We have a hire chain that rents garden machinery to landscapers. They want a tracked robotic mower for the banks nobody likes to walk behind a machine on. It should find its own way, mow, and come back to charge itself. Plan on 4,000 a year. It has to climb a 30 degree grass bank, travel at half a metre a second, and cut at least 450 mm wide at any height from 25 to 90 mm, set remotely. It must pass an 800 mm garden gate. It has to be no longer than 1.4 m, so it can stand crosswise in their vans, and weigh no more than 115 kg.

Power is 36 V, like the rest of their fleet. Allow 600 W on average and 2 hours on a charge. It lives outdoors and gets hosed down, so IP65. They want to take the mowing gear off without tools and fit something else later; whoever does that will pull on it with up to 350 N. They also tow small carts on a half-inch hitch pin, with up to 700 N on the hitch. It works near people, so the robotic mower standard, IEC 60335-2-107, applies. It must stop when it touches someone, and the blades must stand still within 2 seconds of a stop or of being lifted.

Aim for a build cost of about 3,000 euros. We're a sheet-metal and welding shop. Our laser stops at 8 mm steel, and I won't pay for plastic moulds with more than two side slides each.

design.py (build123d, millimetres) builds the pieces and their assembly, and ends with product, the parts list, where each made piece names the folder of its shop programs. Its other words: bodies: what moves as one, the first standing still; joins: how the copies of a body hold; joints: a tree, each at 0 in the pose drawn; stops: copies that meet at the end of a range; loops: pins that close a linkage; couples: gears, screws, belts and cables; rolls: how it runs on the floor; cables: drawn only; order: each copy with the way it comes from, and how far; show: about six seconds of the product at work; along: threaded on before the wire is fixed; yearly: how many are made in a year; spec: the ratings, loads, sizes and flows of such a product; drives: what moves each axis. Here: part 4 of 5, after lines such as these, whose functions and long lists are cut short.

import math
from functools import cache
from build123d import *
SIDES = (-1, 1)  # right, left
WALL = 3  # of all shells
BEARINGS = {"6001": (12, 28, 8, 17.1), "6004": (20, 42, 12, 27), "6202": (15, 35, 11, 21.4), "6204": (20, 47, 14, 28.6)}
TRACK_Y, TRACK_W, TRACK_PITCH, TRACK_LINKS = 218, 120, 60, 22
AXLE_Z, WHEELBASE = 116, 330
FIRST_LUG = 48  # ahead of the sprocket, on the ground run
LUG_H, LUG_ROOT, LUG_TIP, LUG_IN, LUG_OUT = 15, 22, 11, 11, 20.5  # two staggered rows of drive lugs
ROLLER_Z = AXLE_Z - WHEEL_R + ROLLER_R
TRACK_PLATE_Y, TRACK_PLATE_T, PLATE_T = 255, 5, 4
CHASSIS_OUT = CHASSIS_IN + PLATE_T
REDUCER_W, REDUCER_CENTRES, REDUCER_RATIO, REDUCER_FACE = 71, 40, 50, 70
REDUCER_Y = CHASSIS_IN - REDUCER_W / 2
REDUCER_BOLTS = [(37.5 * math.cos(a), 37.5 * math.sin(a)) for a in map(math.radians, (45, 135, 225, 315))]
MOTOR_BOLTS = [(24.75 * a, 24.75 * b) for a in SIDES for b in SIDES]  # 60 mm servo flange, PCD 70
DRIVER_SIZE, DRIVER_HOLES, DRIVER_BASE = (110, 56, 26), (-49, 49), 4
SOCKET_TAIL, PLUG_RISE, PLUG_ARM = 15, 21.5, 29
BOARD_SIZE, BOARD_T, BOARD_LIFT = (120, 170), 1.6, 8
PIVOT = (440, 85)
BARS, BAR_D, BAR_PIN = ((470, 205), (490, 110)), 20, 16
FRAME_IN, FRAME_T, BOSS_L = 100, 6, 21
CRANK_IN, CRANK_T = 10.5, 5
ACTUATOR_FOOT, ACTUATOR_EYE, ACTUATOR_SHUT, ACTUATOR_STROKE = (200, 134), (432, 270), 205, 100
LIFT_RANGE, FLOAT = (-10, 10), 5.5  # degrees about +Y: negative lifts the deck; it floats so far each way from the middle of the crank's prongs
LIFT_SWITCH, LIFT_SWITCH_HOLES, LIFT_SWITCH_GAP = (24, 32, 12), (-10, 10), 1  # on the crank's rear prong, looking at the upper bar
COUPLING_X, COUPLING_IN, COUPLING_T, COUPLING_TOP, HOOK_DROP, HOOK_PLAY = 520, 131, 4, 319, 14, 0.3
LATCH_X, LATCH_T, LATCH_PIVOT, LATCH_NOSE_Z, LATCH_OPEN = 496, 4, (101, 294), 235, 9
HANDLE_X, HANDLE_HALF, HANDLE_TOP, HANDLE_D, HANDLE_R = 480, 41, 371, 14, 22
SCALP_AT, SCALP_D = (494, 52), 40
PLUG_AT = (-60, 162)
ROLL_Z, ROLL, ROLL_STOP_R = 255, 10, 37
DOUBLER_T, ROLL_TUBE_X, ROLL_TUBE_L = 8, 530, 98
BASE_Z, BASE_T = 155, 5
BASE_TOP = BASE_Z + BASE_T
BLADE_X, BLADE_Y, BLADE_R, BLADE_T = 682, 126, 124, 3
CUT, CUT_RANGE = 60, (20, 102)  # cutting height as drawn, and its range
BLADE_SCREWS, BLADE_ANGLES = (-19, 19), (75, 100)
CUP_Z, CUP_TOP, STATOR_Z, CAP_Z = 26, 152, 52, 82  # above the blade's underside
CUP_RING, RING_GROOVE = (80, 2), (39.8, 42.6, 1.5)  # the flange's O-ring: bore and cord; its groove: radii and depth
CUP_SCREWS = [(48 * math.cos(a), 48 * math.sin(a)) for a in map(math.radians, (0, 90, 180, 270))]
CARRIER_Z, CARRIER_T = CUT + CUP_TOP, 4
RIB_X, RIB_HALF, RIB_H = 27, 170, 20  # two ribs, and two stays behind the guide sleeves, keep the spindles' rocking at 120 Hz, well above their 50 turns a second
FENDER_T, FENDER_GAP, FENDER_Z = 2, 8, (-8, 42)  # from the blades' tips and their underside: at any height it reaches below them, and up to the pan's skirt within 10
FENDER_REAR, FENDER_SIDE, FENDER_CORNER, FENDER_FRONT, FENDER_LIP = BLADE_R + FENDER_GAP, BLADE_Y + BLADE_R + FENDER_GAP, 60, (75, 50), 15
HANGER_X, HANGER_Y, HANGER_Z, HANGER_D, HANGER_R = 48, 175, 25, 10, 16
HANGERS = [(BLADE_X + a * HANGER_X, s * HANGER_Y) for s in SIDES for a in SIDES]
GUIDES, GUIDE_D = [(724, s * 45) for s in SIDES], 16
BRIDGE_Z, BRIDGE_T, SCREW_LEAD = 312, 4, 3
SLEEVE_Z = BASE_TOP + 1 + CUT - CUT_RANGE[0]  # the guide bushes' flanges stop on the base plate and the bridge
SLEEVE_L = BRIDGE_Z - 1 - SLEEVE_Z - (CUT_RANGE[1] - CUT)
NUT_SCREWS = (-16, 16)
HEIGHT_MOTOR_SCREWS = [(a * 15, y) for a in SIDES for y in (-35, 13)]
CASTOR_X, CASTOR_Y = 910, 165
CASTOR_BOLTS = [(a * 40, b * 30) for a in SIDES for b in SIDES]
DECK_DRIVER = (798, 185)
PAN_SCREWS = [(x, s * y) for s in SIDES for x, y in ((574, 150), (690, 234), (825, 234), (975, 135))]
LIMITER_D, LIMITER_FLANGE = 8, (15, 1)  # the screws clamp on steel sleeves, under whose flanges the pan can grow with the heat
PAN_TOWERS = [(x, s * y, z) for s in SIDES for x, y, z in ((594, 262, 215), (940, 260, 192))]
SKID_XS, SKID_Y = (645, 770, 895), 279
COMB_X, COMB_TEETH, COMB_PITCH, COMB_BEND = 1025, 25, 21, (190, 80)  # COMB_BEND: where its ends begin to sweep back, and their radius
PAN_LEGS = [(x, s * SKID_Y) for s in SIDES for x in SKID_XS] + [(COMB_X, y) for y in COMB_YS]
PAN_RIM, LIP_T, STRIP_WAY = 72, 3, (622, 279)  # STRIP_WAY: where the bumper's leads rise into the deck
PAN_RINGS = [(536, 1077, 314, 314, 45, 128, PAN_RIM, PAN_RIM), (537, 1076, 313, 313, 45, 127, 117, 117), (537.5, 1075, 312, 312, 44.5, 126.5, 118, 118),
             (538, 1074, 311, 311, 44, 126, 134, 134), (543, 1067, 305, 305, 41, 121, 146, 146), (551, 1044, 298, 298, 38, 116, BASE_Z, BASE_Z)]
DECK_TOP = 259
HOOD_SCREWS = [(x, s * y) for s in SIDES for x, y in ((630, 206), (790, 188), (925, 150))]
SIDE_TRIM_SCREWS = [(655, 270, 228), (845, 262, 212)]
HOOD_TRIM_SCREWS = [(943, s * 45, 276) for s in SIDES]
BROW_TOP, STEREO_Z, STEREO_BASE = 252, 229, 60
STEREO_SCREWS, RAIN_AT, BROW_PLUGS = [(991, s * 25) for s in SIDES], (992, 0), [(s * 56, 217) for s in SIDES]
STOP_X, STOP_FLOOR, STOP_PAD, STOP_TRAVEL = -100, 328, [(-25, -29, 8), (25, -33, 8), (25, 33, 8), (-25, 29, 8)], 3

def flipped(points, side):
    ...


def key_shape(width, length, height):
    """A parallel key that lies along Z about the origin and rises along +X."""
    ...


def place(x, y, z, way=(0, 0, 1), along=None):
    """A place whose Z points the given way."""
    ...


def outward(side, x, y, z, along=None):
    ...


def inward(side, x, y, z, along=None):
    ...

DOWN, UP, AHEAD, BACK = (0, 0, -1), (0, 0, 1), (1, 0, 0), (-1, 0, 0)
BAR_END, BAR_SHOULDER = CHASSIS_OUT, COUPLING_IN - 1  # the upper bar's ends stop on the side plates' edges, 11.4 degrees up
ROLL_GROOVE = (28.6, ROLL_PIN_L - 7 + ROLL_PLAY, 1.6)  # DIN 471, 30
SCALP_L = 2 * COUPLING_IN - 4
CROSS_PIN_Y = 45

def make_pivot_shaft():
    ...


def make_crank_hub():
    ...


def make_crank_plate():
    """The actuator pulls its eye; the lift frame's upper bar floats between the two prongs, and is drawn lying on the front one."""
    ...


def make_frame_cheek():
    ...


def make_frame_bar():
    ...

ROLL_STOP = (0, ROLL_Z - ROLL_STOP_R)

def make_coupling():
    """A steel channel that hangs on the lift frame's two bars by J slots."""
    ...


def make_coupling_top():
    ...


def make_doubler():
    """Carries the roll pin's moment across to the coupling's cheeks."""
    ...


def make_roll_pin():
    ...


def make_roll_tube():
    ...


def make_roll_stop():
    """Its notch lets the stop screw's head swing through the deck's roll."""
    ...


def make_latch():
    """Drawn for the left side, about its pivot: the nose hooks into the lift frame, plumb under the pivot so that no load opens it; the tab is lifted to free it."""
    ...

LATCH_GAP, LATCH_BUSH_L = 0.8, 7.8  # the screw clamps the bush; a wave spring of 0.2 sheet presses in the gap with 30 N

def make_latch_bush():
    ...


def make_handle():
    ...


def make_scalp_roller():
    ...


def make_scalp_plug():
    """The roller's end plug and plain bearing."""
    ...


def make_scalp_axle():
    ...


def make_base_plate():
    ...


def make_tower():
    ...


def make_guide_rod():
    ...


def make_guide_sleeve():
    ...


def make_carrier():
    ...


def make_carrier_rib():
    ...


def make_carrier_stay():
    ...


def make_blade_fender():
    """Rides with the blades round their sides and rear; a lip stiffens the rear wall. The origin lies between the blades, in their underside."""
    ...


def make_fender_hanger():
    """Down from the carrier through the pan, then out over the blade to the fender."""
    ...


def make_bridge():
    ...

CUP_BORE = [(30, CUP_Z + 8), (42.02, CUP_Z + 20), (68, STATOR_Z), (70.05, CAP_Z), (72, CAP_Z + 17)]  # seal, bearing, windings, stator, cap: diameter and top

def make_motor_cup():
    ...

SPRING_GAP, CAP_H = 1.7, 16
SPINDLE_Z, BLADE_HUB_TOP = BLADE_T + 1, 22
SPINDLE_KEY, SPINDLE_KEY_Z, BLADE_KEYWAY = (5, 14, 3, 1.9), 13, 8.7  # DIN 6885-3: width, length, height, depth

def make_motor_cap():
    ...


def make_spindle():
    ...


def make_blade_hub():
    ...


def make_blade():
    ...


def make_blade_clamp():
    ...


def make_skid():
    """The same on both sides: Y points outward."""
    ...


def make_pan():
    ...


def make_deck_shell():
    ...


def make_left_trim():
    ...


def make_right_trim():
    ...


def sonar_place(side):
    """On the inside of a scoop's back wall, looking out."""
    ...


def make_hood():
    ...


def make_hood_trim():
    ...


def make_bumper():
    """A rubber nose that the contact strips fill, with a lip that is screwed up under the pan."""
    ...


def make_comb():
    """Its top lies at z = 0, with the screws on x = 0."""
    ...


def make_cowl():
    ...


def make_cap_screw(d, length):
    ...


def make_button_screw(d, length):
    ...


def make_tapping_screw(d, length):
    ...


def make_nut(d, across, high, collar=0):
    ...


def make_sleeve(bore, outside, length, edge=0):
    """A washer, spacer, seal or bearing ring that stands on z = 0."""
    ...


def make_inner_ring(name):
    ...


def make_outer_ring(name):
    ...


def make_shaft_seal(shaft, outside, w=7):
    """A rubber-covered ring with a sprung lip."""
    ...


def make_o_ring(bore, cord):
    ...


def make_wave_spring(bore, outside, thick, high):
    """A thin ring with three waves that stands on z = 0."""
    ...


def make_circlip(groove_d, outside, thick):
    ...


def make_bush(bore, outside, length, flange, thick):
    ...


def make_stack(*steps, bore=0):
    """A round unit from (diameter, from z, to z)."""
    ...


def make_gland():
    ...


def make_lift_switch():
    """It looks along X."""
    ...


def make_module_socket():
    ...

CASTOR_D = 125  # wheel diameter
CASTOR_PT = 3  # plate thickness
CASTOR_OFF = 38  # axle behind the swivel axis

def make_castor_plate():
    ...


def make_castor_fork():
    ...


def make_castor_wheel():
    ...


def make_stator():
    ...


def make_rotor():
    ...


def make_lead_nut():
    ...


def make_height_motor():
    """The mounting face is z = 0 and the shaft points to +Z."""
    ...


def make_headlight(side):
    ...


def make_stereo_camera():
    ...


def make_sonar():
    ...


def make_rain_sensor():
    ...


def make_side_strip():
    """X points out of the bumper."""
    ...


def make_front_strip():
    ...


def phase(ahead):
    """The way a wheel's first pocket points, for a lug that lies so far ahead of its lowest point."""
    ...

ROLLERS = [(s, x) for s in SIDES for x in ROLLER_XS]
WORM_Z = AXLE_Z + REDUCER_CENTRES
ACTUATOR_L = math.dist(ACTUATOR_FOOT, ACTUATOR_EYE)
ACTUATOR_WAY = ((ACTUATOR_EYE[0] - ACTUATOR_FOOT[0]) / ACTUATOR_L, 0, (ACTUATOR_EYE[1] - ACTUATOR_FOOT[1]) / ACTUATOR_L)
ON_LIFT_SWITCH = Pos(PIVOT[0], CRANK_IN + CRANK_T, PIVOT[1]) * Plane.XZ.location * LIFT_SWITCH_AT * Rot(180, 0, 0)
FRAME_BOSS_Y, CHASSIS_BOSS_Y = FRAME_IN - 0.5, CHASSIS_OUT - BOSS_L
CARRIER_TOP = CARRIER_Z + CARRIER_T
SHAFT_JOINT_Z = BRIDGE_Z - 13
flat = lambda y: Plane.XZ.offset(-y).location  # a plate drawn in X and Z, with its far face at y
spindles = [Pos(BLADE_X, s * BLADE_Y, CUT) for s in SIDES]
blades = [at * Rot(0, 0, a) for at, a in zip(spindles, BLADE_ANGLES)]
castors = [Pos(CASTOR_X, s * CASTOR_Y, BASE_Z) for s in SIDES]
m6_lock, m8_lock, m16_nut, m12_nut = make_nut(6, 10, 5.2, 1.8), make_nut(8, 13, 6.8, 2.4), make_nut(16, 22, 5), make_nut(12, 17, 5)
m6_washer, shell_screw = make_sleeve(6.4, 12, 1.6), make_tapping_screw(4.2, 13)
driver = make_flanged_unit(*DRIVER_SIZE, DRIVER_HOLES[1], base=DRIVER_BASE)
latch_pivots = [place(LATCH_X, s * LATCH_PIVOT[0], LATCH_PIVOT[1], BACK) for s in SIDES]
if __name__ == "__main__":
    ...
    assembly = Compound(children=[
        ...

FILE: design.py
        *[at * make_bush(20, 23, 21.5, 30, 1.5) for at in (*(inward(s, PIVOT[0], CHASSIS_BOSS_Y, PIVOT[1]) for s in SIDES), *(outward(s, PIVOT[0], FRAME_BOSS_Y + BOSS_L, PIVOT[1]) for s in SIDES))],  # Pivot bush
        outward(1, PIVOT[0], -CHASSIS_OUT, PIVOT[1]) * make_pivot_shaft(),  # Pivot shaft-1

        outward(1, PIVOT[0], 1 - FRAME_IN, PIVOT[1]) * make_crank_hub(),  # Crank hub-1
        *[Pos(PIVOT[0], 0, PIVOT[1]) * flat(y) * make_crank_plate() for y in (-CRANK_IN, CRANK_IN + CRANK_T)],  # Crank plate
        place(PIVOT[0] - 15, CROSS_PIN_Y, PIVOT[1], AHEAD) * make_sleeve(3.6, 6, 30),  # Cross pin-1
        ON_LIFT_SWITCH * make_lift_switch(),  # Lift switch-1
        *[ON_LIFT_SWITCH * Pos(0, y, LIFT_SWITCH[2]) * make_cap_screw(4, 16) for y in LIFT_SWITCH_HOLES],  # Lift switch screw
        *[flat(y) * make_frame_cheek() for y in (-FRAME_IN, FRAME_IN + FRAME_T)],  # Frame cheek
        *[outward(1, x, -BAR_END, z) * make_frame_bar() for x, z in BARS],  # Frame bar
        make_coupling(),  # Coupling-1
        Pos(0, 0, COUPLING_TOP - COUPLING_T) * make_coupling_top(),  # Coupling top-1
        place(COUPLING_X, 0, ROLL_Z, AHEAD) * make_doubler(),  # Doubler-1
        place(COUPLING_X - COUPLING_T, 0, ROLL_Z, AHEAD) * make_roll_pin(),  # Roll pin-1
        place(COUPLING_X + DOUBLER_T, *ROLL_STOP, AHEAD) * make_cap_screw(8, 8),  # Roll stop screw-1
        make_cowl(),  # Cowl-1
        Pos(HANDLE_X, 0, COUPLING_TOP + WALL) * make_handle(),  # Handle-1
        *[place(HANDLE_X, s * HANDLE_HALF, COUPLING_TOP - COUPLING_T, DOWN) * make_cap_screw(6, 16) for s in SIDES],  # Handle screw
        *[place(LATCH_X - LATCH_T * (s > 0), s * LATCH_PIVOT[0], LATCH_PIVOT[1], (s, 0, 0), (0, s, 0)) * make_latch() for s in SIDES],  # Latch
        *[at * Pos(0, 0, -20) * make_sleeve(6.4, 16, 20) for at in latch_pivots],  # Latch spacer
        *[at * Pos(0, 0, LATCH_T - 0.1) * make_wave_spring(10.2, 16, 0.2, LATCH_GAP + 0.2) for at in latch_pivots],  # Latch spring washer
        *[at * make_latch_bush() for at in latch_pivots],  # Latch bush
        *[at * Pos(0, 0, LATCH_BUSH_L) * make_cap_screw(6, 40) for at in latch_pivots],  # Latch screw
        *[place(COUPLING_X, s * LATCH_PIVOT[0], LATCH_PIVOT[1], AHEAD) * m6_lock for s in SIDES],  # Latch nut
        outward(1, SCALP_AT[0], 0, SCALP_AT[1]) * make_scalp_roller(),  # Scalp roller-1
        *[outward(s, SCALP_AT[0], SCALP_L / 2 - 2, SCALP_AT[1]) * make_scalp_plug() for s in SIDES],  # Scalp plug
        outward(1, SCALP_AT[0], -COUPLING_IN, SCALP_AT[1]) * make_scalp_axle(),  # Scalp axle-1
        *[outward(s, SCALP_AT[0], COUPLING_IN + COUPLING_T, SCALP_AT[1]) * make_button_screw(6, 12) for s in SIDES],  # Scalp screw
        place(COUPLING_X - COUPLING_T, *PLUG_AT, BACK) * make_module_socket(),  # Module socket-1
        *[place(COUPLING_X - COUPLING_T - 3, PLUG_AT[0] + s * 22, PLUG_AT[1], BACK) * make_cap_screw(4, 8) for s in SIDES],  # Module socket screw
        place(COUPLING_X - COUPLING_T, *PLUG_AT, BACK) * make_stack((24, 16, 30), (34, 30, 48), (26, 48, 66)),  # Module plug-1

        Pos(0, 0, BASE_Z) * make_base_plate(),  # Base plate-1
        make_tower(),  # Tower-1
        place(ROLL_TUBE_X, 0, ROLL_Z, AHEAD) * make_roll_tube(),  # Roll tube-1
        place(ROLL_TUBE_X, 0, ROLL_Z, AHEAD) * make_roll_stop(),  # Roll stop-1
        *[at * make_bush(30, 34, 26, 42, 2) for at in (place(ROLL_TUBE_X, 0, ROLL_Z, BACK), place(ROLL_TUBE_X + ROLL_TUBE_L, 0, ROLL_Z, AHEAD))],  # Roll bush
        place(COUPLING_X - COUPLING_T + ROLL_GROOVE[1] + 0.05, 0, ROLL_Z, AHEAD) * make_circlip(28.6, 37, 1.5),  # Roll clip-1
        make_pan(),  # Pan-1
        *[place(x, y, BASE_Z - WALL, DOWN) * make_bush(5.3, LIMITER_D, WALL + LIMITER_FLANGE[1], *LIMITER_FLANGE) for x, y in PAN_SCREWS],  # Pan sleeve
        *[place(x, y, BASE_Z - WALL - LIMITER_FLANGE[1], DOWN) * make_cap_screw(5, 10) for x, y in PAN_SCREWS],  # Pan screw
        *[at * make_castor_plate() for at in castors],  # Castor plate
        *[at * make_castor_fork() for at in castors],  # Castor fork
        *[at * make_castor_wheel() for at in castors],  # Castor wheel
        *[at * Pos(a, b, BASE_T) * make_cap_screw(8, 20) for at in castors for a, b in CASTOR_BOLTS],  # Castor screw
        *[at * place(a, b, -CASTOR_PT, DOWN) * m8_lock for at in castors for a, b in CASTOR_BOLTS],  # Castor nut
        *[Pos(DECK_DRIVER[0], s * DECK_DRIVER[1], BASE_TOP) * driver for s in SIDES],  # Motor driver
        *[Pos(DECK_DRIVER[0] + x, s * DECK_DRIVER[1], BASE_TOP + DRIVER_BASE) * make_cap_screw(4, 8) for s in SIDES for x in DRIVER_HOLES],  # Driver screw
        *[Pos(x, y, BASE_TOP) * make_guide_rod() for x, y in GUIDES],  # Guide rod
        *[at * make_cap_screw(8, 16) for x, y in GUIDES for at in (place(x, y, BASE_Z, DOWN), Pos(x, y, BRIDGE_Z + BRIDGE_T))],  # Guide screw
        Pos(BLADE_X, 0, BRIDGE_Z) * make_bridge(),  # Bridge-1
        place(BLADE_X, 0, BRIDGE_Z + BRIDGE_T, DOWN) * make_height_motor(),  # Height motor-1
        place(BLADE_X, 0, BRIDGE_Z + BRIDGE_T, DOWN) * make_stack((8, -27, 15), (25, -21.8, -10.2)),  # Height motor shaft-1
        *[place(BLADE_X + x, y, BRIDGE_Z, DOWN) * make_cap_screw(4, 8) for x, y in HEIGHT_MOTOR_SCREWS],  # Height motor screw
        Pos(BLADE_X, 0, SHAFT_JOINT_Z - 12) * make_sleeve(8, 20, 25),  # Shaft coupler-1
        Pos(BLADE_X, 0, BASE_TOP) * make_stack((7.97, -5, 1), (12, 1, SHAFT_JOINT_Z - 12 - BASE_TOP), (8, SHAFT_JOINT_Z - 12 - BASE_TOP, SHAFT_JOINT_Z - BASE_TOP)),  # Lead screw-1
        Pos(BLADE_X, 0, BASE_TOP) * make_bush(8, 10, 5.5, 15, 1),  # Foot bush-1
        Pos(BLADE_X, 0, CARRIER_TOP) * make_lead_nut(),  # Lead nut-1
        *[Pos(BLADE_X, y, CARRIER_TOP + 4) * make_cap_screw(4, 8) for y in NUT_SCREWS],  # Lead nut screw
        Pos(BLADE_X, 0, CARRIER_Z) * make_carrier(),  # Carrier-1
        *[place(BLADE_X + a * RIB_X - CARRIER_T / 2, 0, CARRIER_TOP, AHEAD) * make_carrier_rib() for a in SIDES],  # Carrier rib
        *[Pos(BLADE_X, 0, CARRIER_TOP) * flat(y + CARRIER_T / 2) * make_carrier_stay() for _, y in GUIDES],  # Carrier stay
        Pos(BLADE_X, 0, CUT) * make_blade_fender(),  # Blade fender-1
        *[Pos(x, y, CARRIER_Z) * Rot(0, 0, 180 * (y < 0)) * make_fender_hanger() for x, y in HANGERS],  # Fender hanger
        *[Pos(x, y, CARRIER_TOP) * make_cap_screw(6, 16) for x, y in HANGERS],  # Hanger screw
        *[outward(s, BLADE_X + a * HANGER_X, FENDER_SIDE + FENDER_T, CUT + HANGER_Z) * make_button_screw(6, 12) for s in SIDES for a in SIDES],  # Fender screw
        *[Pos(x, y, SLEEVE_Z) * make_guide_sleeve() for x, y in GUIDES],  # Guide sleeve
        *[at * make_bush(16, 18, 17, 24, 1) for x, y in GUIDES for at in (place(x, y, SLEEVE_Z, DOWN), Pos(x, y, SLEEVE_Z + SLEEVE_L))],  # Guide bush
        *[Pos(BLADE_X, s * BLADE_Y, CARRIER_TOP) * make_gland() for s in SIDES],  # Cup gland
        *[place(BLADE_X, s * BLADE_Y, CARRIER_Z, DOWN) * make_nut(16, 22, 4) for s in SIDES],  # Cup gland nut
        *[at * make_motor_cup() for at in spindles],  # Motor cup
        *[at * Pos(0, 0, CUP_TOP - RING_GROOVE[2] / 2) * make_o_ring(*CUP_RING) for at in spindles],  # Cup ring
        *[at * Pos(a, b, CUP_TOP + CARRIER_T) * make_cap_screw(5, 10) for at in spindles for a, b in CUP_SCREWS],  # Cup screw
        *[at * Pos(0, 0, CUP_Z) * make_shaft_seal(20, 30) for at in spindles],  # Spindle seal
        *[at * Pos(0, 0, CUP_BORE[0][1]) * make_inner_ring("6004") for at in spindles],  # Lower bearing inner
        *[at * Pos(0, 0, CUP_BORE[0][1]) * make_outer_ring("6004") for at in spindles],  # Lower bearing outer
        *[at * Pos(0, 0, CAP_Z) * make_inner_ring("6202") for at in spindles],  # Upper bearing inner
        *[at * Pos(0, 0, CAP_Z) * make_outer_ring("6202") for at in spindles],  # Upper bearing outer
        *[at * Pos(0, 0, CAP_Z + BEARINGS["6202"][2] - 0.1) * make_wave_spring(29, 34.6, 0.4, SPRING_GAP + 0.2) for at in spindles],  # Bearing spring
        *[at * Pos(0, 0, STATOR_Z) * make_stator() for at in spindles],  # Blade stator
        *[at * Pos(0, 0, STATOR_Z - 2) * make_rotor() for at in spindles],  # Blade rotor
        *[at * Pos(0, 0, CAP_Z) * make_motor_cap() for at in spindles],  # Motor cap
        *[at * Pos(0, 0, SPINDLE_Z) * make_spindle() for at in blades],  # Spindle
        *[at * Pos(7.5 - SPINDLE_KEY[3], 0, SPINDLE_KEY_Z) * key_shape(*SPINDLE_KEY[:3]) for at in blades],  # Spindle key
        *[at * Pos(0, 0, BLADE_T) * make_blade_hub() for at in blades],  # Blade hub
        *[at * make_blade() for at in blades],  # Blade
        *[at * Pos(0, 0, -PLATE_T) * make_blade_clamp() for at in blades],  # Blade clamp
        *[at * place(0, 0, -PLATE_T, DOWN) * make_button_screw(6, 20) for at in blades],  # Spindle screw
        *[at * place(0, y, -PLATE_T, DOWN) * make_button_screw(6, 20) for at in blades for y in BLADE_SCREWS],  # Blade screw

        make_deck_shell(),  # Deck shell-1
        *[place(x, y, z - WALL, DOWN) * shell_screw for x, y, z in PAN_TOWERS],  # Deck shell screw
        make_hood(),  # Hood-1
        *[place(x, y, DECK_TOP - WALL, DOWN) * shell_screw for x, y in HOOD_SCREWS],  # Hood screw
        make_right_trim(),  # Right trim-1
        make_left_trim(),  # Left trim-1
        make_hood_trim(),  # Hood trim-1
        *[place(x, y, z - WALL, DOWN) * shell_screw for x, y, z in (*((x, s * y, z) for s in SIDES for x, y, z in SIDE_TRIM_SCREWS), *HOOD_TRIM_SCREWS)],  # Trim screw
        make_headlight(-1),  # Right headlight-1
        make_headlight(1),  # Left headlight-1
        make_stereo_camera(),  # Stereo camera-1
        *[place(x, y, STEREO_Z - 3, DOWN) * shell_screw for x, y in STEREO_SCREWS],  # Camera screw
        Pos(*RAIN_AT, BROW_TOP) * make_rain_sensor(),  # Rain sensor-1
        *[sonar_place(s) * make_sonar() for s in SIDES],  # Sonar
        make_bumper(),  # Bumper-1
        *[Pos(790, s * PAN_RINGS[0][2], 0) * Rot(0, 0, 90 * s) * make_side_strip() for s in SIDES],  # Side contact strip
        make_front_strip(),  # Front contact strip-1
        *[Pos(SKID_XS[1], s * SKID_Y, PAN_RIM - LIP_T) * Rot(0, 0, 90 - 90 * s) * make_skid() for s in SIDES],  # Skid
        Pos(COMB_X, 0, PAN_RIM - LIP_T) * make_comb(),  # Comb-1
        *[place(x, y, PAN_RIM - LIP_T - 3, DOWN) * make_tapping_screw(4.2, 16) for x, y in PAN_LEGS],  # Rim screw
    ])


# The product

def of(piece, *numbers):
    return [f"{piece}-{n}" for n in numbers]


def each(piece, count, first=1):
    return of(piece, *range(first, first + count))


def made(material, finish, *names, **more):
    return {name: {"folder": name.lower().replace(" ", "_"), "material": material, "finish": finish, **more} for name in names}


def standard(size, *names, finish="blackened steel"):
    return {name: {"bought": size, "finish": finish} for name in names}


def unit(name, what, material, finish, grams, *threads, **more):
    return {name: {"bought": what, "material": material, "finish": finish, "grams": grams, **({"threads": list(threads)} if threads else {}), **more}}


def thread(male, d, pitch, start, end):
    """From and to: heights on the Z axis, or points."""
    start, end = (p if isinstance(p, tuple) else (0, 0, p) for p in (start, end))
    return {"male": male, "d": d, "pitch": pitch, "from": start, "to": end}


DARK, BLACK, GREY, OLIVE = "blackened steel", "#1c1c1e paint", "#3a3b3d plastic", "#59613a plastic"
REDUCER = "worm gearbox size 40, reducer 50:1, self-locking, 45 N m, hollow shaft 18, input 14"
TRACK_MOTOR = "brushless motor 60 mm, 36 V 400 W, 1.27 N m at 3000 rpm, with spring brake and encoder, IP65"
ACTUATOR = "electric linear actuator 36 V 2 A, 1500 N, 6 mm/s, stroke 100, self-locking, with end switches and feedback, IP65"
CASTOR = "swivel castor, top plate 100 x 85, 125 x 37 rubber, 100 kg"
BLADE_MOTOR = "frameless torque motor 70 x 18, bore 40, 1.25 N m, Hall sensors, wound for 3000 rpm at 36 V"
HEIGHT_MOTOR = "worm gear motor 24 V 100 rpm, 0.65 N m, 58 x 40, shaft 8 mm, self-locking, with encoder, IP65"
LEAD_SCREW = "lead screw Tr12x3 with flanged bronze nut, ends turned to 8"
STOP_SWITCH = "emergency stop switch 16 mm, latching, pull to release, IP67, 2 NC, 36 V 1 A"
MODULE_PLUG = "circular connector IP67, 2 x 70 A, 8 signal pins and a coaxial contact, keyed"
BOX_PLUG = "circular connector M12, IP67, coded, up to 17 signal or 4 power pins: panel socket M16 x 1.5 with 200 mm leads, and angled plug"
CAMERA_PLUG_KIND = "coaxial connector, four ways, 50 ohm, IP67: panel socket M16 x 1.5 with 200 mm leads, and angled plug"
SOCKET_THREADS, PLUG_THREAD = (thread(True, 16, 1.5, 0, -SOCKET_TAIL), thread(False, 12, 1, 4, -5)), thread(True, 12, 1, 4, -4.5)

# Screws in tapped holes go in with a thread-locking sealant, which also shuts the holes under the boxes.
PIECES = {
    **made("mild steel S235", BLACK, "Belly", "Right side plate", "Left side plate", "Pivot boss", "Actuator lug", "Tension lug", "Tow hitch", "Rear bar", "Track plate", "Battery tray", "Shelf", "Crank hub", "Crank plate", "Frame cheek",
           "Frame bar", "Coupling", "Coupling top", "Doubler", "Roll pin", "Handle", "Latch", "Base plate", "Tower", "Roll tube", "Roll stop", "Carrier", "Guide sleeve", "Bridge", "Blade clamp", "Socket plate"),
    **made("steel DC01", "#3f4042 paint", "Track cover"),
    **made("mild steel S235", "#3f4042 paint", "Skid"),
    **made("steel C45", "zinc steel", "Sprocket shaft", "Sprocket hub", "Idler axle", "Roller axle", "Pivot shaft", "Spindle", "Blade"),
    **made("stainless steel 304", "stainless steel", "Guide rod", "Scalp roller", "Scalp axle", "Latch bush"),
    **made("aluminium 6061-T6", "black anodised aluminium", "Bearing housing", "Blade hub", "Motor cap"),
    **made("aluminium A380", BLACK, "Motor cup"),
    **made("aluminium A380", "#b8b9bb paint", "Computer box", "Module box"),
    **made("ASA", GREY, "Top shell", "Battery cover", "Cowl", "Deck shell", "Hood", "Pan"),
    **made("ASA", OLIVE, "Right pod", "Left pod", "Rear cover", "Rear trim", "Right trim", "Left trim", "Hood trim"),
    **made("PC", "#e5392f plastic", "Stop pad"),
    **made("PC", "white plastic", "Right light strip", "Left light strip"),
    **made("PA6-GF30", "#202022 plastic", "Wheel half", "Roller", "Comb"),
    **made("acetal (POM)", "black plastic", "Scalp plug"),
    **made("rubber NR", "#262627 rubber", "Track"),
    **made("rubber EPDM", "#333335 rubber", "Bumper"),
    **made("foam", "#333335 rubber", "Box gasket", "Battery pad"),  # closed-cell EPDM
    **made("FR4", "green", "Main board", "Module board", "Wiring board"),
    **made("mild steel S235", BLACK, "Carrier rib", "Carrier stay", "Fender hanger"),
    **made("steel DC01", BLACK, "Blade fender"),
    **made("aluminium 6061-T6", "black anodised aluminium", "Track post"),
    **standard("ISO4762 M3x6", "Board screw"),
    **standard("ISO4762 M4x8", "Switchgear screw", "Rear cover screw", "Driver screw", "Radio screw", "Module socket screw", "Height motor screw", "Lead nut screw",
               "Socket plate screw", "Coil screw", "Tray screw", "Battery screw", "Shelf screw", "Shell screw"),
    **standard("ISO4762 M4x10", "Box screw"),
    **standard("ISO4762 M4x16", "Lift switch screw"),
    **standard("ISO4762 M5x10", "Cup screw", "Pan screw"),
    **standard("ISO4762 M5x16", "Motor screw"),
    **standard("ISO4762 M6x16", "Handle screw", "Hanger screw"),
    **standard("ISO4762 M6x20", "Housing screw"),
    **standard("ISO4762 M6x40", "Eye bolt", "Latch screw"),
    **standard("ISO4762 M6x60", "Wheel screw"),
    **standard("ISO4762 M8x8", "Roll stop screw"),
    **standard("ISO4762 M8x16", "Guide screw"),
    **standard("ISO4762 M8x20", "Hitch screw", "Castor screw"),
    **standard("ISO7380 M5x8", "Harness clip screw"),
    **standard("ISO7380 M5x25", "Cover screw", finish="#3f4042 paint"),
    **standard("ISO7380 M8x30", "Sleeve screw"),
    **standard("ISO7380 M6x12", "Scalp screw", "Axle screw", "Fender screw"),
    **standard("ISO7380 M6x20", "Blade screw", "Spindle screw"),
    **standard("ISO7380 M8x20", "Hub screw", "Post screw"),
    **standard("ISO4017 M8x60", "Tension bolt"),
    **standard("TAPPING 2.9x9.5", "Wiring board screw"),
    **standard("TAPPING 4.2x13", "Pod screw", "Pod top screw", "Deck shell screw", "Hood screw", "Trim screw", "Camera screw"),
    **standard("TAPPING 4.2x16", "Rim screw"),
    **standard("ISO4032 M8", "Tension nut"),
    **standard("ISO7040 M6", "Idler nut", "Eye nut", "Latch nut"),
    **standard("ISO7040 M8", "Hitch nut", "Castor nut"),
    **standard("ISO7089 M4", "Shell washer"),
    **standard("ISO7089 M6", "Wheel washer"),
    **standard("MAGNET 8x3", "Magnet"),
    **standard("ORING 80x2", "Cup ring", finish="black rubber"),
    **standard("BEARING 6001 2RS", "Roller bearing inner", "Roller bearing outer"),
    **standard("BEARING 6004 2RS", "Idler bearing inner", "Idler bearing outer", "Lower bearing inner", "Lower bearing outer"),
    **standard("BEARING 6202 2RS", "Upper bearing inner", "Upper bearing outer"),
    **standard("BEARING 6204 2RS", "Drive bearing inner", "Drive bearing outer"),
    **unit("Latch spring washer", "wave spring washer 10 x 16 x 0.2, for 10 mm shaft, 30 N", "spring steel", DARK, 0.2, flexible=True),
    **unit("Bearing spring", "wave spring washer for bearing 6202, 34.6 x 29 x 0.4, 60 N", "spring steel", DARK, 0.9, flexible=True),
    **unit("Box socket", BOX_PLUG, "brass", "nickel", 22, *SOCKET_THREADS),
    **unit("Box plug", BOX_PLUG, "plastic", "black plastic", 18, PLUG_THREAD),
    **unit("Camera socket", CAMERA_PLUG_KIND, "brass", "nickel", 22, *SOCKET_THREADS),
    **unit("Camera plug", CAMERA_PLUG_KIND, "plastic", "black plastic", 18, PLUG_THREAD),
    **unit("Harness clip", "screw-mount harness holder for a 20 mm bundle, 12 wide, foot for M5", "PA6", "black plastic", 3),
    **unit("Lead clip", "self-adhesive cable clip 4 mm", "PA6", "black plastic", 0.6),
    **unit("Hatch seal", "self-adhesive tape of semi-closed-cell EPDM foam, 5 kPa, 4.5 x 3, 750 long", "foam", "#333335 rubber", 1.5),
    **unit("Cup gland", "cable gland M16 x 1.5, IP68", "PA6", "black plastic", 6, thread(True, 16, 1.5, 0, -8)),
    **unit("Cup gland nut", "lock nut M16 x 1.5, thin", "brass", "nickel", 7, thread(False, 16, 1.5, 0, 4)),
    **unit("Wall nut", "lock nut M16 x 1.5", "PA6", "black plastic", 2, thread(False, 16, 1.5, 0, 5)),
    **unit("Shell nut", "lock nut M16 x 1.5", "PA6", "black plastic", 2, thread(False, 16, 1.5, 0, 5)),
    **unit("Antenna nut", "lock nut M12 x 1.5", "brass", "nickel", 5, thread(False, 12, 1.5, 0, 5)),
    **unit("Shelf grommet", "rubber grommet, hole 12, wall 4, bore 8", "rubber EPDM", "black rubber", 1),
    **unit("Aerial grommet", "rubber grommet, hole 12, wall 4, bore 8", "rubber EPDM", "black rubber", 1),
    **unit("Rear grommet", "rubber grommet, hole 12, wall 4, bore 8", "rubber EPDM", "black rubber", 1),
    **unit("Track cords", "endless ply of aramid cords, 100 x 1.2 x 1320", "fabric", "#b8a040 paint", 180),
    **unit("Hub washer", "shaft end washer 8.4 x 30 x 4", "steel", DARK, 20),
    **unit("Drive spacer", "bearing spacer ring 20.2 x 26 x 6", "steel", "steel", 10),
    **unit("Pan sleeve", "flanged compression limiter M5, 8 x 3, flange 15 x 1", "steel", "zinc steel", 2),
    **unit("Tension sleeve", "spacer sleeve M8, 20 x 13", "steel", DARK, 26),
    **unit("Cover spacer", "spacer sleeve M5 x 18", "steel", DARK, 8),
    **unit("Latch spacer", "spacer sleeve M6, 16 x 20", "steel", "zinc steel", 26),
    **unit("Standoff", "hexagon standoff M3 x 8, male and female", "brass", "nickel", 2, thread(True, 3, 0.5, 0, -5), thread(False, 3, 0.5, BOARD_LIFT, 2)),
    **unit("Roller clip", "shaft circlip DIN 471 12 x 1, groove 11.5 x 1.1", "spring steel", "blackened steel", 0.5, flexible=True),
    **unit("Roll clip", "shaft circlip DIN 471 30 x 1.5, groove 28.6 x 1.6", "spring steel", "blackened steel", 3.3, flexible=True),
    **unit("Drive key", "parallel key DIN 6885 A 6 x 6 x 32", "steel", "steel", 9),
    **unit("Spindle key", "parallel key DIN 6885-3 A 5 x 3 x 14", "steel", "steel", 1.5),
    **unit("Cross pin", "spring pin ISO 8752 6 x 30", "spring steel", "blackened steel", 4),
    **unit("Drive seal", "rotary shaft seal 30 x 47 x 7, type A, nbr", "rubber", "black rubber", 16),
    **unit("Spindle seal", "rotary shaft seal 20 x 30 x 7, type A, nbr", "rubber", "black rubber", 6),
    **unit("Pivot bush", "flanged plain bush 20 x 23 x 21.5, flange 30, plastic", "filled pa6 with solid lubricant", "dark grey plastic", 3.8),
    **unit("Roll bush", "flanged plain bush 30 x 34 x 26, flange 42, plastic", "filled pa6 with solid lubricant", "dark grey plastic", 9),
    **unit("Guide bush", "flanged plain bush 16 x 18 x 17, flange 24, plastic", "filled pa6 with solid lubricant", "dark grey plastic", 1.6),
    **unit("Foot bush", "flanged plain bush 8 x 10 x 5.5, flange 15, plastic", "filled pa6 with solid lubricant", "dark grey plastic", 0.4),
    **unit("Reducer case", REDUCER, "aluminium", "#4a6a9a paint", 1500,
           *(thread(False, 6, 1, (a, s * REDUCER_W / 2, b), (a, s * (REDUCER_W / 2 - 12), b)) for s in SIDES for a, b in REDUCER_BOLTS),
           *(thread(False, 5, 0.8, (REDUCER_FACE, a, REDUCER_CENTRES + b), (REDUCER_FACE - 12, a, REDUCER_CENTRES + b)) for a, b in MOTOR_BOLTS)),
    **unit("Reducer wheel", REDUCER, "bronze", "bronze", 560),
    **unit("Reducer worm", REDUCER, "steel", "steel", 240),
    **unit("Track motor", TRACK_MOTOR, "aluminium and steel", BLACK, 1400),
    **unit("Track rotor", TRACK_MOTOR, "steel", "steel", 500),
    **unit("Motor driver", "brushless motor driver 36 V, 35 A peak, CAN, with brake output and safe stop input, shorts the phases when unpowered, potted", "aluminium", "black anodised aluminium", 240),
    **unit("Battery", "lithium-ion battery 36 V 38.4 Ah in a sealed steel shell, with protection board, thermistor and IP67 socket", "steel", "#2b2d30 paint", 10000),
    **unit("Contactor", "sealed DC contactor 100 A, coil 12 V 2 W, with precharge, plus and minus studs and a 7.5 A fused tap before its contacts", "plastic and copper", "black plastic", 260),
    **unit("Main fuse", "sealed fuse holder with a bolt-down fuse 100 A 58 V and a 20 A branch fuse", "plastic and copper", "black plastic", 70),
    **unit("Branch fuses", "sealed fuse block with a minus bar and bolt-down fuses 58 V, 2 x 25 A and 50 A", "plastic and copper", "black plastic", 160),
    **unit("Charging coil", "wireless charging receiver 42 V 600 W, potted", "ferrite and copper", "black plastic", 950),
    **unit("Power button", "latching push switch 16 mm with a long collar, IP67, 48 V 1 A", "stainless steel", "stainless steel", 35, thread(True, 16, 1.5, 0, -24)),
    **unit("Rear camera", "camera 2 MP, GMSL2 with 12 V 1 W over its coax, IP67, panel mount", "plastic", "black plastic", 25, thread(True, 16, 1.5, 0, -12)),
    **unit("Speaker", "speaker 40 mm, 8 ohm 1 W, IP67", "steel", "black plastic", 20),
    **unit("Antenna socket", "SMA bulkhead socket 1/4-36 with pigtail, IP67 when mated", "brass", "gold", 4, thread(True, 6.35, 0.706, 13, 0)),
    **unit("Socket nut", "SMA nut 1/4-36", "brass", "gold", 0.5, thread(False, 6.35, 0.706, 0, 2)),
    **unit("Vision computer", "vision computer 65 x 45, 5 V 8 W, with a four-channel GMSL2 deserialiser, RS-485, 1 W audio amplifier, long-range Wi-Fi, 40-pin header and heat spreader", "aluminium", "aluminium", 85),
    **unit("Radio", "4G modem with its own aerial, RS-485, 12 V 5 W, IP67", "plastic", "black plastic", 80),
    **unit("Side camera", "camera 2 MP, GMSL2 with 12 V 1 W over its coax, IP67", "plastic", "#222224 plastic", 25),
    **unit("Side lamp", "LED lamp 12 V 1 W, IP67", "plastic", "white plastic", 4),
    **unit("Strip lamp", "LED strip 12 V 1 W, IP67", "plastic", "white plastic", 5),
    **unit("RTK antenna", "helical RTK GNSS antenna on a flange, IP67", "plastic", "#222224 plastic", 60, thread(True, 12, 1.5, 0, -12)),
    **unit("Whip antenna", "whip antenna 868 MHz, IP67", "steel and plastic", "#222224 plastic", 45, thread(True, 12, 1.5, 0, -12)),
    **unit("Beacon", "amber beacon, 12 V 2 W, panel mount, IP67", "PC", "#e07a28 plastic", 25, thread(True, 16, 1.5, 0, -12)),
    **unit("Stop switch", STOP_SWITCH, "plastic", "black plastic", 16, thread(True, 16, 1.5, 0, -30)),
    **unit("Stop plunger", STOP_SWITCH, "plastic", "black plastic", 3),
    **unit("Lift actuator", ACTUATOR, "aluminium and zinc", BLACK, 723),
    **unit("Lift rod", ACTUATOR, "stainless steel", "chrome", 277),
    **unit("Lift switch", "inductive proximity switch 32 x 24 x 12, range 8 mm, normally closed, 12 V 200 mA, IP67", "plastic", "black plastic", 25),
    **unit("Module socket", MODULE_PLUG, "plastic", "black plastic", 60),
    **unit("Module plug", MODULE_PLUG, "plastic", "#3a62c0 plastic", 80),
    **unit("Castor plate", CASTOR, "zinc steel", "zinc steel", 304),
    **unit("Castor fork", CASTOR, "zinc steel", "zinc steel", 430),
    **unit("Castor wheel", CASTOR, "rubber", "grey", 376),
    **unit("Blade stator", BLADE_MOTOR, "laminated silicon steel and copper", "copper", 274),
    **unit("Blade rotor", BLADE_MOTOR, "steel ring with neodymium magnets", "nickel", 112),
    **unit("Height motor", HEIGHT_MOTOR, "zinc alloy", "zinc alloy", 390, *(thread(False, 4, 0.7, (x, y, 0), (x, y, -6)) for x, y in flipped(HEIGHT_MOTOR_SCREWS, -1))),
    **unit("Height motor shaft", HEIGHT_MOTOR, "steel", "steel", 19),
    **unit("Shaft coupler", "rigid clamp coupling 8 x 8, 20 x 25", "aluminium", "aluminium", 18),
    **unit("Lead screw", LEAD_SCREW, "steel", "steel", 100),
    **unit("Lead nut", LEAD_SCREW, "bronze", "bronze", 85),
    **unit("Right headlight", "sealed LED headlight, right, 12 V 4 W, IP67", "PC", "white plastic", 50),
    **unit("Left headlight", "sealed LED headlight, left, 12 V 4 W, IP67", "PC", "white plastic", 50),
    **unit("Stereo camera", "stereo camera 2 MP, 120 degrees, GMSL2 with 12 V 2 W over its coax, IP67", "aluminium", "black plastic", 70),
    **unit("Rain sensor", "rain sensor with two electrodes, 12 V, IP67", "plastic", "#2a2a2c plastic", 4),
    **unit("Sonar", "ultrasonic sensor with two transducers, 12 V, IP67", "plastic", "black plastic", 12),
    **unit("Side contact strip", "safety edge 30 x 15 on a foam cushion, 300 long, 12 V, with 8k2 end resistor, IP67", "rubber", "black rubber", 50),
    **unit("Front contact strip", "safety edge 30 x 15 on a foam cushion, 820 long, 12 V, with 8k2 end resistor, IP67", "rubber", "black rubber", 137),
    **unit("Rear contact strip", "safety edge 30 x 15 on a foam cushion, 560 long, 12 V, with 8k2 end resistor, IP67", "rubber", "black rubber", 93),
}

NAMES = ("right", "left")
BODIES = {"core": ["Belly-1"], "stop pad": ["Stop pad-1", "Stop plunger-1"], "actuator": ["Lift actuator-1"], "actuator rod": ["Lift rod-1"],
          "crank": ["Crank hub-1", "Pivot shaft-1", "Cross pin-1", "Eye bolt-2", "Eye nut-2", "Lift switch-1", *each("Crank plate", 2), *each("Lift switch screw", 2)],
          "coupling": ["Coupling-1", "Coupling top-1", "Doubler-1", "Roll pin-1", "Roll stop screw-1", "Roll clip-1", "Cowl-1", "Handle-1", "Scalp axle-1", "Module socket-1", "Module plug-1", *of("Pivot boss", 3, 4), *of("Pivot bush", 3, 4),
                       *(c for p in ("Frame cheek", "Frame bar", "Handle screw", "Latch spacer", "Latch spring washer", "Latch bush", "Latch screw", "Latch nut", "Scalp screw", "Module socket screw") for c in each(p, 2))],
          "scalp roller": ["Scalp roller-1", *each("Scalp plug", 2)],
          "deck": [*(f"{p}-1" for p in ("Base plate", "Tower", "Roll tube", "Roll stop", "Pan", "Bridge", "Height motor", "Foot bush", "Module board", "Module box", "Deck shell", "Hood", "Right trim", "Left trim", "Hood trim",
                                        "Right headlight", "Left headlight", "Stereo camera", "Rain sensor", "Bumper", "Comb")),
                   *(c for p, n in (("Roll bush", 2), ("Pan sleeve", len(PAN_SCREWS)), ("Pan screw", len(PAN_SCREWS)), ("Castor plate", 2), ("Castor screw", 8), ("Castor nut", 8), ("Guide rod", 2), ("Guide screw", 4), ("Height motor screw", 4), ("Deck shell screw", 4),
                                    ("Hood screw", 6), ("Trim screw", 6), ("Camera screw", 2), ("Sonar", 2), ("Side contact strip", 2), ("Front contact strip", 1), ("Skid", 2), ("Rim screw", len(PAN_LEGS))) for c in each(p, n)),
                   *(c for p, n in (("Motor driver", 2), ("Driver screw", 4), ("Standoff", 6), ("Board screw", 6), ("Box gasket", 1), ("Box screw", 6), ("Box socket", 5), ("Box plug", 5), ("Wiring board", 1), ("Wiring board screw", 4)) for c in each(p, n, n + 1))],
          "lead screw": ["Lead screw-1", "Shaft coupler-1", "Height motor shaft-1"],
          "carrier": ["Carrier-1", "Lead nut-1", "Blade fender-1", *each("Cup screw", 8), *(c for p in ("Guide bush", "Fender hanger", "Hanger screw", "Fender screw") for c in each(p, 4)),
                      *(c for p in ("Carrier rib", "Carrier stay", "Bearing spring", "Lead nut screw", "Guide sleeve", "Cup gland", "Cup gland nut", "Motor cup", "Cup ring", "Spindle seal", "Lower bearing outer", "Upper bearing outer", "Blade stator", "Motor cap") for c in each(p, 2))]}


def hinge(name, on, at, axis, **more):
    return {"name": name, "type": "hinge", "on": on, "moves": name, "at": at, "axis": axis, **more}


def stroke(angle):
    """How far the actuator's rod moves when the crank turns by that angle."""
    a, x, z = math.radians(angle), ACTUATOR_EYE[0] - PIVOT[0], ACTUATOR_EYE[1] - PIVOT[1]
    return round(math.dist(ACTUATOR_FOOT, (PIVOT[0] + x * math.cos(a) + z * math.sin(a), PIVOT[1] - x * math.sin(a) + z * math.cos(a))) - ACTUATOR_L, 1)


ACROSS = (0, 1, 0)

JOINTS = [
    hinge("lift", "core", (PIVOT[0], 0, PIVOT[1]), ACROSS, moves="crank", range=LIFT_RANGE),
    hinge("actuator", "core", (ACTUATOR_FOOT[0], 0, ACTUATOR_FOOT[1]), ACROSS, range=(-3.5, 3.5)),
    {"name": "stroke", "type": "slide", "on": "actuator", "moves": "actuator rod", "at": (ACTUATOR_FOOT[0], 0, ACTUATOR_FOOT[1]), "axis": ACTUATOR_WAY, "range": [stroke(a) for a in LIFT_RANGE]},
    hinge("float", "crank", (PIVOT[0], 0, PIVOT[1]), ACROSS, moves="coupling", range=(-2 * FLOAT, 0), holds_by="load"),  # less of it is left once the deck is lifted, as the upper bar meets the side plates
    hinge("deck roll", "coupling", (ROLL_TUBE_X, 0, ROLL_Z), AHEAD, moves="deck", range=(-ROLL, ROLL), after={"lift": LIFT_RANGE[0]}, holds_by="load"),
    hinge("scalp roller", "coupling", (SCALP_AT[0], 0, SCALP_AT[1]), ACROSS),
    {"name": "height", "type": "slide", "on": "deck", "moves": "carrier", "at": (*GUIDES[0], CARRIER_Z), "axis": UP, "range": [h - CUT for h in CUT_RANGE]},
    hinge("lead screw", "deck", (BLADE_X, 0, BASE_TOP), UP),
    {"name": "stop", "type": "slide", "on": "core", "moves": "stop pad", "at": (STOP_X, 0, STOP_FLOOR), "axis": DOWN, "range": (0, STOP_TRAVEL), "holds_by": ["Stop plunger-1", "Stop switch-1"]},
]
STOPS = [{"joint": "float", "at": (s - 1) * FLOAT, "between": ["Frame bar-1", "Crank plate-1"]} for s in SIDES] + [{"joint": "deck roll", "at": s * ROLL, "between": ["Roll stop-1", "Roll stop screw-1"]} for s in SIDES]
COUPLES = [{"follows": "lead screw", "drive": "height", "ratio": -360 / SCREW_LEAD, "between": ["Lead screw-1", "Lead nut-1"], "unit": True}]
DRIVES = [{"joint": "stroke", "by": ["Lift actuator-1", "Lift rod-1"], "rated": 1500, "peak": 1500, "speed": 6, "brake": True},
          {"joint": "height", "by": ["Height motor-1", "Height motor shaft-1"], "rated": 450, "peak": 750, "speed": 5, "brake": True}]
for k, (side, s) in enumerate(zip(NAMES, SIDES), 1):
    pair = (2 * k - 1, 2 * k)
    BODIES[f"{side} sprocket"] = [*of("Wheel half", *pair), *of("Drive key", *pair), *of("Drive bearing inner", *pair), *each("Wheel washer", 4, 4 * k - 3), *each("Wheel screw", 4, 4 * k - 3),
                                  *(f"{p}-{k}" for p in ("Sprocket shaft", "Sprocket hub", "Hub washer", "Hub screw", "Drive spacer", "Reducer wheel"))]
    BODIES[f"{side} rotor"] = [f"Track rotor-{k}", f"Reducer worm-{k}"]
    BODIES[f"{side} idler"] = [*each("Wheel half", 2, 2 * k + 3), *of("Idler bearing outer", *pair), *each("Wheel washer", 4, 4 * k + 5), *each("Wheel screw", 4, 4 * k + 5), *each("Idler nut", 4, 4 * k - 3)]
    BODIES[f"{side} blade"] = [*(f"{p}-{k}" for p in ("Spindle", "Blade rotor", "Spindle key", "Blade hub", "Blade", "Blade clamp", "Spindle screw", "Lower bearing inner", "Upper bearing inner")), *of("Blade screw", *pair)]
    BODIES.update({f"{side} castor": [f"Castor fork-{k}"], f"{side} castor wheel": [f"Castor wheel-{k}"], f"{side} latch": [f"Latch-{k}"]})
    JOINTS += [hinge(f"{side} sprocket", "core", (0, s * TRACK_Y, AXLE_Z), ACROSS), hinge(f"{side} rotor", "core", (REDUCER_FACE, s * REDUCER_Y, WORM_Z), AHEAD),
               hinge(f"{side} idler", "core", (WHEELBASE, s * TRACK_Y, AXLE_Z), ACROSS), hinge(f"{side} blade", "carrier", (BLADE_X, s * BLADE_Y, CUT), UP),
               hinge(f"{side} castor", "deck", (CASTOR_X, s * CASTOR_Y, BASE_Z), UP), hinge(f"{side} castor wheel", f"{side} castor", (CASTOR_X - CASTOR_OFF, s * CASTOR_Y, CASTOR_D / 2), ACROSS),
               hinge(f"{side} latch", "coupling", (LATCH_X, s * LATCH_PIVOT[0], LATCH_PIVOT[1]), (s, 0, 0), range=(0, LATCH_OPEN), holds_by=[f"Latch spring washer-{k}", f"Latch-{k}"])]
    STOPS += [{"joint": f"{side} latch", "at": 0, "between": [f"Latch-{k}", f"Frame cheek-{k}"]}, {"joint": f"{side} latch", "at": LATCH_OPEN, "between": [f"Latch-{k}", "Coupling-1"]}]
    COUPLES += [{"follows": f"{side} rotor", "drive": f"{side} sprocket", "ratio": REDUCER_RATIO, "between": [f"Reducer worm-{k}", f"Reducer wheel-{k}"], "unit": True},
                *({"follows": f"{side} idler", "drive": f"{side} sprocket", "between": [f"Wheel half-{n + 4}", f"Wheel half-{n}"], "belt": f"Track-{k}"} for n in pair)]  # one for each row of lugs
    DRIVES += [{"joint": f"{side} sprocket", "by": [f"Track motor-{k}", f"Track rotor-{k}"], "rated": 40, "peak": 90, "speed": 330, "brake": True},
               {"joint": f"{side} blade", "by": [f"Blade stator-{k}", f"Blade rotor-{k}"], "rated": 1, "peak": 3.5, "speed": 18000}]
for k, (s, x) in enumerate(ROLLERS, 1):
    BODIES[f"roller {k}"] = [f"Roller-{k}", *each("Roller bearing outer", 2, 2 * k - 1)]
    JOINTS.append(hinge(f"roller {k}", "core", (x, s * TRACK_Y, ROLLER_Z), ACROSS))


def joined(how, *pairs):
    """Each pair: a copy or a list of copies, and another; two lists are joined one to one."""
    listed = lambda c, n: [c] * n if isinstance(c, str) else c
    return [[a, b, how] for one, other in pairs for a, b in zip(listed(one, 1 if isinstance(other, str) else len(other)), listed(other, 1 if isinstance(one, str) else len(one)))]


SIDE_PLATES, PODS = ["Right side plate-1", "Left side plate-1"], ["Right pod-1", "Left pod-1"]
CONTACT_STRIPS = [*each("Side contact strip", 2), "Front contact strip-1"]
twice = lambda copies: [c for c in copies for _ in SIDES]
JOINS = [
    *joined("weld",  # MIG fillet welds, made in a jig
            ("Belly-1", SIDE_PLATES + each("Actuator lug", 2) + ["Rear bar-1"]), (SIDE_PLATES, each("Pivot boss", 2)), (SIDE_PLATES, of("Tension lug", 1, 3)), (each("Track plate", 2), of("Tension lug", 2, 4)),
            ("Crank hub-1", each("Crank plate", 2)), (each("Frame cheek", 2), of("Pivot boss", 3, 4)), ("Frame bar-1", each("Frame cheek", 2)), ("Frame bar-2", each("Frame cheek", 2)),
            ("Coupling-1", ["Coupling top-1", "Doubler-1", "Roll pin-1"]), ("Tower-1", ["Base plate-1", "Roll tube-1"]), ("Roll tube-1", "Roll stop-1"),
            ("Carrier-1", each("Guide sleeve", 2) + each("Carrier rib", 2) + each("Carrier stay", 2)), ("Carrier rib-1", each("Carrier stay", 2)), ("Carrier rib-2", each("Carrier stay", 2) + each("Guide sleeve", 2))),
    *joined("press",
            (each("Pivot boss", 4), each("Pivot bush", 4)), ("Roll tube-1", each("Roll bush", 2)), (twice(each("Guide sleeve", 2)), each("Guide bush", 4)), ("Base plate-1", "Foot bush-1"),
            (twice(each("Bearing housing", 2)), each("Drive bearing outer", 4)), (twice(each("Sprocket shaft", 2)), each("Drive bearing inner", 4)), (each("Bearing housing", 2), each("Drive seal", 2)),
            (twice(each("Idler axle", 2)), each("Idler bearing inner", 4)), (each("Wheel half", 4, 5), each("Idler bearing outer", 4)), (twice(each("Roller", 8)), each("Roller bearing outer", 16)),
            ("Cross pin-1", ["Crank hub-1", "Pivot shaft-1"]), ("Scalp roller-1", each("Scalp plug", 2)),  # the plugs are also shut in by the coupling's cheeks
            *((each("Motor cup", 2), each(p, 2)) for p in ("Spindle seal", "Motor cap")),
            *((each("Spindle", 2), each(p, 2)) for p in ("Lower bearing inner", "Upper bearing inner"))),
    *joined("glue",
            (each("Motor cup", 2), each("Blade stator", 2)), (each("Spindle", 2), each("Blade rotor", 2)), ("Battery tray-1", "Battery pad-1"), ("Stop pad-1", "Stop plunger-1"), ("Belly-1", "Speaker-1"), ("Rear bar-1", "Rear contact strip-1"),
            ("Computer box-1", "Socket plate-1"),  # bedded in sealant
            ("Top shell-1", ["Rear trim-1", "Right light strip-1", "Left light strip-1", "Hatch seal-1", *each("Strip lamp", 2), *each("Lead clip", 2), *each("Magnet", 4)]), ("Battery cover-1", each("Magnet", 4, 5)),
            (PODS, each("Side camera", 2)), (PODS, each("Side lamp", 2)), ("Deck shell-1", ["Right headlight-1", "Left headlight-1", "Rain sensor-1"]), ("Hood-1", each("Sonar", 2)), ("Bumper-1", CONTACT_STRIPS)),
    *joined("snap", ("Shelf-1", each("Shelf grommet", 2)), ("Right side plate-1", "Aerial grommet-1"), ("Belly-1", "Rear grommet-1")),
    *joined("solder", ("Main board-1", "Vision computer-1")),  # only its socket is soldered; the card plugs in and is held down by the box's roof
    *joined("overmould", (each("Track", 2), each("Track cords", 2))),
    *joined("magnet", (each("Magnet", 4), each("Magnet", 4, 5))),
    *joined("clamp", ("Shaft coupler-1", ["Lead screw-1", "Height motor shaft-1"])),
]


def put(copies, way=UP, travel=40, **more):
    return {"put": [copies] if isinstance(copies, str) else copies, **(more if "path" in more or "in_place" in more else {"from": way, "travel": travel, **more})}


def group(name, *steps):
    return {"group": name, "steps": list(steps)}


def track_steps(k, s):
    """One side's drive, wheels and track."""
    out, back = (0, s, 0), (0, -s, 0)
    inner, outer = pair = (2 * k - 1, 2 * k)
    steps = [
        put(f"Track post-{2 * k}", out), put(f"Post screw-{4 * k - 1}", back, 25),  # the upper post first: the motor will cover its screw
        group(f"drive {k}", put([f"Reducer case-{k}", f"Reducer wheel-{k}", f"Reducer worm-{k}"]), put([f"Track motor-{k}", f"Track rotor-{k}"], AHEAD), put(each("Motor screw", 4, 4 * k - 3), AHEAD, 20)),
        put(f"@drive {k}", path=[(0, -s * 10, 0), (0, 0, 230)]),
        group(f"bearing unit {k}", put(f"Bearing housing-{k}"), put([f"Drive bearing inner-{inner}", f"Drive bearing outer-{inner}"], back), put(f"Drive spacer-{k}", out),
              put([f"Drive bearing inner-{outer}", f"Drive bearing outer-{outer}"], out), put(f"Drive seal-{k}", out, 15),
              put(f"Sprocket shaft-{k}", back, 110), put(of("Drive key", *pair), phase(FIRST_LUG - TRACK_PITCH), 10)),
        put(f"@bearing unit {k}", out, 90), put(each("Housing screw", 4, 4 * k - 3), out, 25),
        put(f"Sprocket hub-{k}", out, 80), put(f"Wheel half-{inner}", out, 60),
        group(f"idler {k}", put(f"Idler axle-{k}"), *(put([f"Idler bearing inner-{n}", f"Idler bearing outer-{n}"], way, 70) for n, way in zip(pair, (back, out))),
              *(put(f"Wheel half-{n + 4}", way, 80) for n, way in zip(pair, (back, out))),
              put(each("Wheel washer", 4, 4 * k + 5), out, 10), put(each("Wheel screw", 4, 4 * k + 5), out, 65), put(each("Idler nut", 4, 4 * k - 3), back, 12)),
        group(f"track {k}", put(f"Track cords-{k}"), put(f"Track-{k}", in_place="poured")),  # the rubber is pressed round the cords in its mould
        group(f"track and idler {k}", put(f"@idler {k}"), put(f"@track {k}", in_place="wound")),  # the slack loop is laid round the idler
        put(f"@track and idler {k}", out, 120),  # and both go on sideways, over the sprocket's inner half: nothing is stretched
        put(f"Tension sleeve-{inner}", back, 20), put(f"Sleeve screw-{inner}", back, 40), put(f"Tension nut-{inner}", UP, 20), put(f"Tension bolt-{inner}", path=[(-50, 0, 0), (0, -s * 80, 0), (0, 0, 200)]),
        put(f"Wheel half-{outer}", out, 70), put(each("Wheel washer", 4, 4 * k - 3), out, 10), put(each("Wheel screw", 4, 4 * k - 3), out, 65), put(f"Hub washer-{k}", out, 10), put(f"Hub screw-{k}", out, 25)]
    for j, along in zip((4 * k - 3, 4 * k, 4 * k - 2, 4 * k - 1), (50, -50, 0, 0)):  # each roller is lifted in over the lugs; the end ones are then pushed under the wheels
        steps += [group(f"roller {j}", put(f"Roller-{j}"), *(put([f"Roller bearing inner-{n}", f"Roller bearing outer-{n}"], way, 15) for n, way in ((2 * j - 1, back), (2 * j, out))),
                        put(f"Roller axle-{j}", back, 50), put(f"Roller clip-{j}", out, 30)),
                  put(f"@roller {j}", path=[*[(along, 0, 0)] * bool(along), (0, 0, LUG_H + 3), (0, s * 140, 0)]), put(f"Axle screw-{2 * j - 1}", back, 15)]
    return steps + [
        put(f"Track post-{2 * k - 1}", out, 140), put(f"Post screw-{4 * k - 3}", path=[(0, -s * 90, 0), (0, 0, 200)]),  # the lower one stands in the rollers' way in
        group(f"track plate {k}", put(f"Track plate-{k}"), put(f"Tension lug-{outer}", out, 20), put(f"Tension nut-{outer}", UP, 20), put(f"Tension bolt-{outer}", BACK, 65)),
        put(f"@track plate {k}", out), put(of("Axle screw", *range(8 * k - 6, 8 * k + 1, 2)), out, 15), put(of("Post screw", 4 * k - 2, 4 * k), out, 25),
        put(f"Tension sleeve-{outer}", out, 20), put(f"Sleeve screw-{outer}", out, 40),
        put(each("Cover spacer", 4, 4 * k - 3), out, 25), put(f"Track cover-{k}", out, 20), put(each("Cover screw", 4, 4 * k - 3), out, 35),
        put(f"Motor driver-{k}", back, 30), put(of("Driver screw", *pair), back, 12)]


def box_steps(k, board, box, *fittings):
    """The sockets go into the box first, and their leads are plugged onto the board while the box is held above it."""
    six, five = (lambda piece: each(piece, 6, 6 * k - 5)), (lambda piece: each(piece, 5, 5 * k - 4))
    return [put(six("Standoff"), UP, 10), put(board, UP, 20), put(six("Board screw"), UP, 10), put(f"Box gasket-{k}", UP, 20),
            group(f"box {k}", put(box), put(five("Box socket"), UP, 20), *fittings), put(f"@box {k}", UP, 50), put(six("Box screw"), UP, 15), put(five("Box plug"), UP, 12)]


def spindle_steps(k):
    return [group(f"rotor {k}", put(f"Spindle-{k}"), put(f"Blade rotor-{k}", UP, 50), put([f"Lower bearing inner-{k}", f"Lower bearing outer-{k}"], DOWN, 50), put([f"Upper bearing inner-{k}", f"Upper bearing outer-{k}"], UP, 15)),
            group(f"spindle {k}", put(f"Motor cup-{k}"), put(f"Spindle seal-{k}", DOWN, 12), put(f"Blade stator-{k}", UP, 110), put(f"@rotor {k}", UP, 155), put(f"Bearing spring-{k}", UP, 65), put(f"Motor cap-{k}", UP, 75), put(f"Cup ring-{k}", UP, 5))]


RIGHT, LEFT = (0, -1, 0), (0, 1, 0)
BOTH = ((1, RIGHT, LEFT), (2, LEFT, RIGHT))  # number, outward, inward
ORDER = [
    put("Belly-1"), put("Rear bar-1", BACK), put("Right side plate-1", RIGHT), put("Left side plate-1", LEFT), put(each("Actuator lug", 2)),
    *(step for k, out, back in BOTH for step in (put(f"Pivot boss-{k}", back, 30), put(f"Tension lug-{2 * k - 1}", back, 20))),
    *(put(f"Pivot bush-{k}", back, 25) for k, out, back in BOTH),
    put("Tow hitch-1", BACK), put(each("Hitch screw", 2), BACK, 25), put(each("Hitch nut", 2), AHEAD, 15),
    put(["Contactor-1", "Main fuse-1", "Branch fuses-1", "Speaker-1"], AHEAD), put(each("Switchgear screw", 6), AHEAD, 12), put(["Power button-1", "Rear camera-1"], BACK, 30), put(each("Wall nut", 2), AHEAD, 25),
    put("Rear cover-1", BACK), put(each("Rear cover screw", 2), BACK), put("Rear grommet-1", BACK, 8), put("Rear contact strip-1", BACK, 20),
    group("crank", put("Crank hub-1"), put("Crank plate-1", RIGHT, 95), put("Crank plate-2", LEFT, 95), put("Lift switch-1", LEFT, 15), put(each("Lift switch screw", 2), LEFT, 20)),
    group("lift frame", put(each("Frame bar", 2)), *(step for k, out, back in BOTH for step in (put(f"Frame cheek-{k}", out, 45), put(f"Pivot boss-{k + 2}", out, 30))), *(put(f"Pivot bush-{k + 2}", out, 25) for k, out, back in BOTH)),
    put("@crank", UP, 220), put("@lift frame", path=[(6, 0, 24), (150, 0, 0)]), put("Pivot shaft-1", RIGHT, 295), put("Cross pin-1", AHEAD, 32),  # before the tracks, which cover the shaft's ends
    *track_steps(1, -1), *track_steps(2, 1),
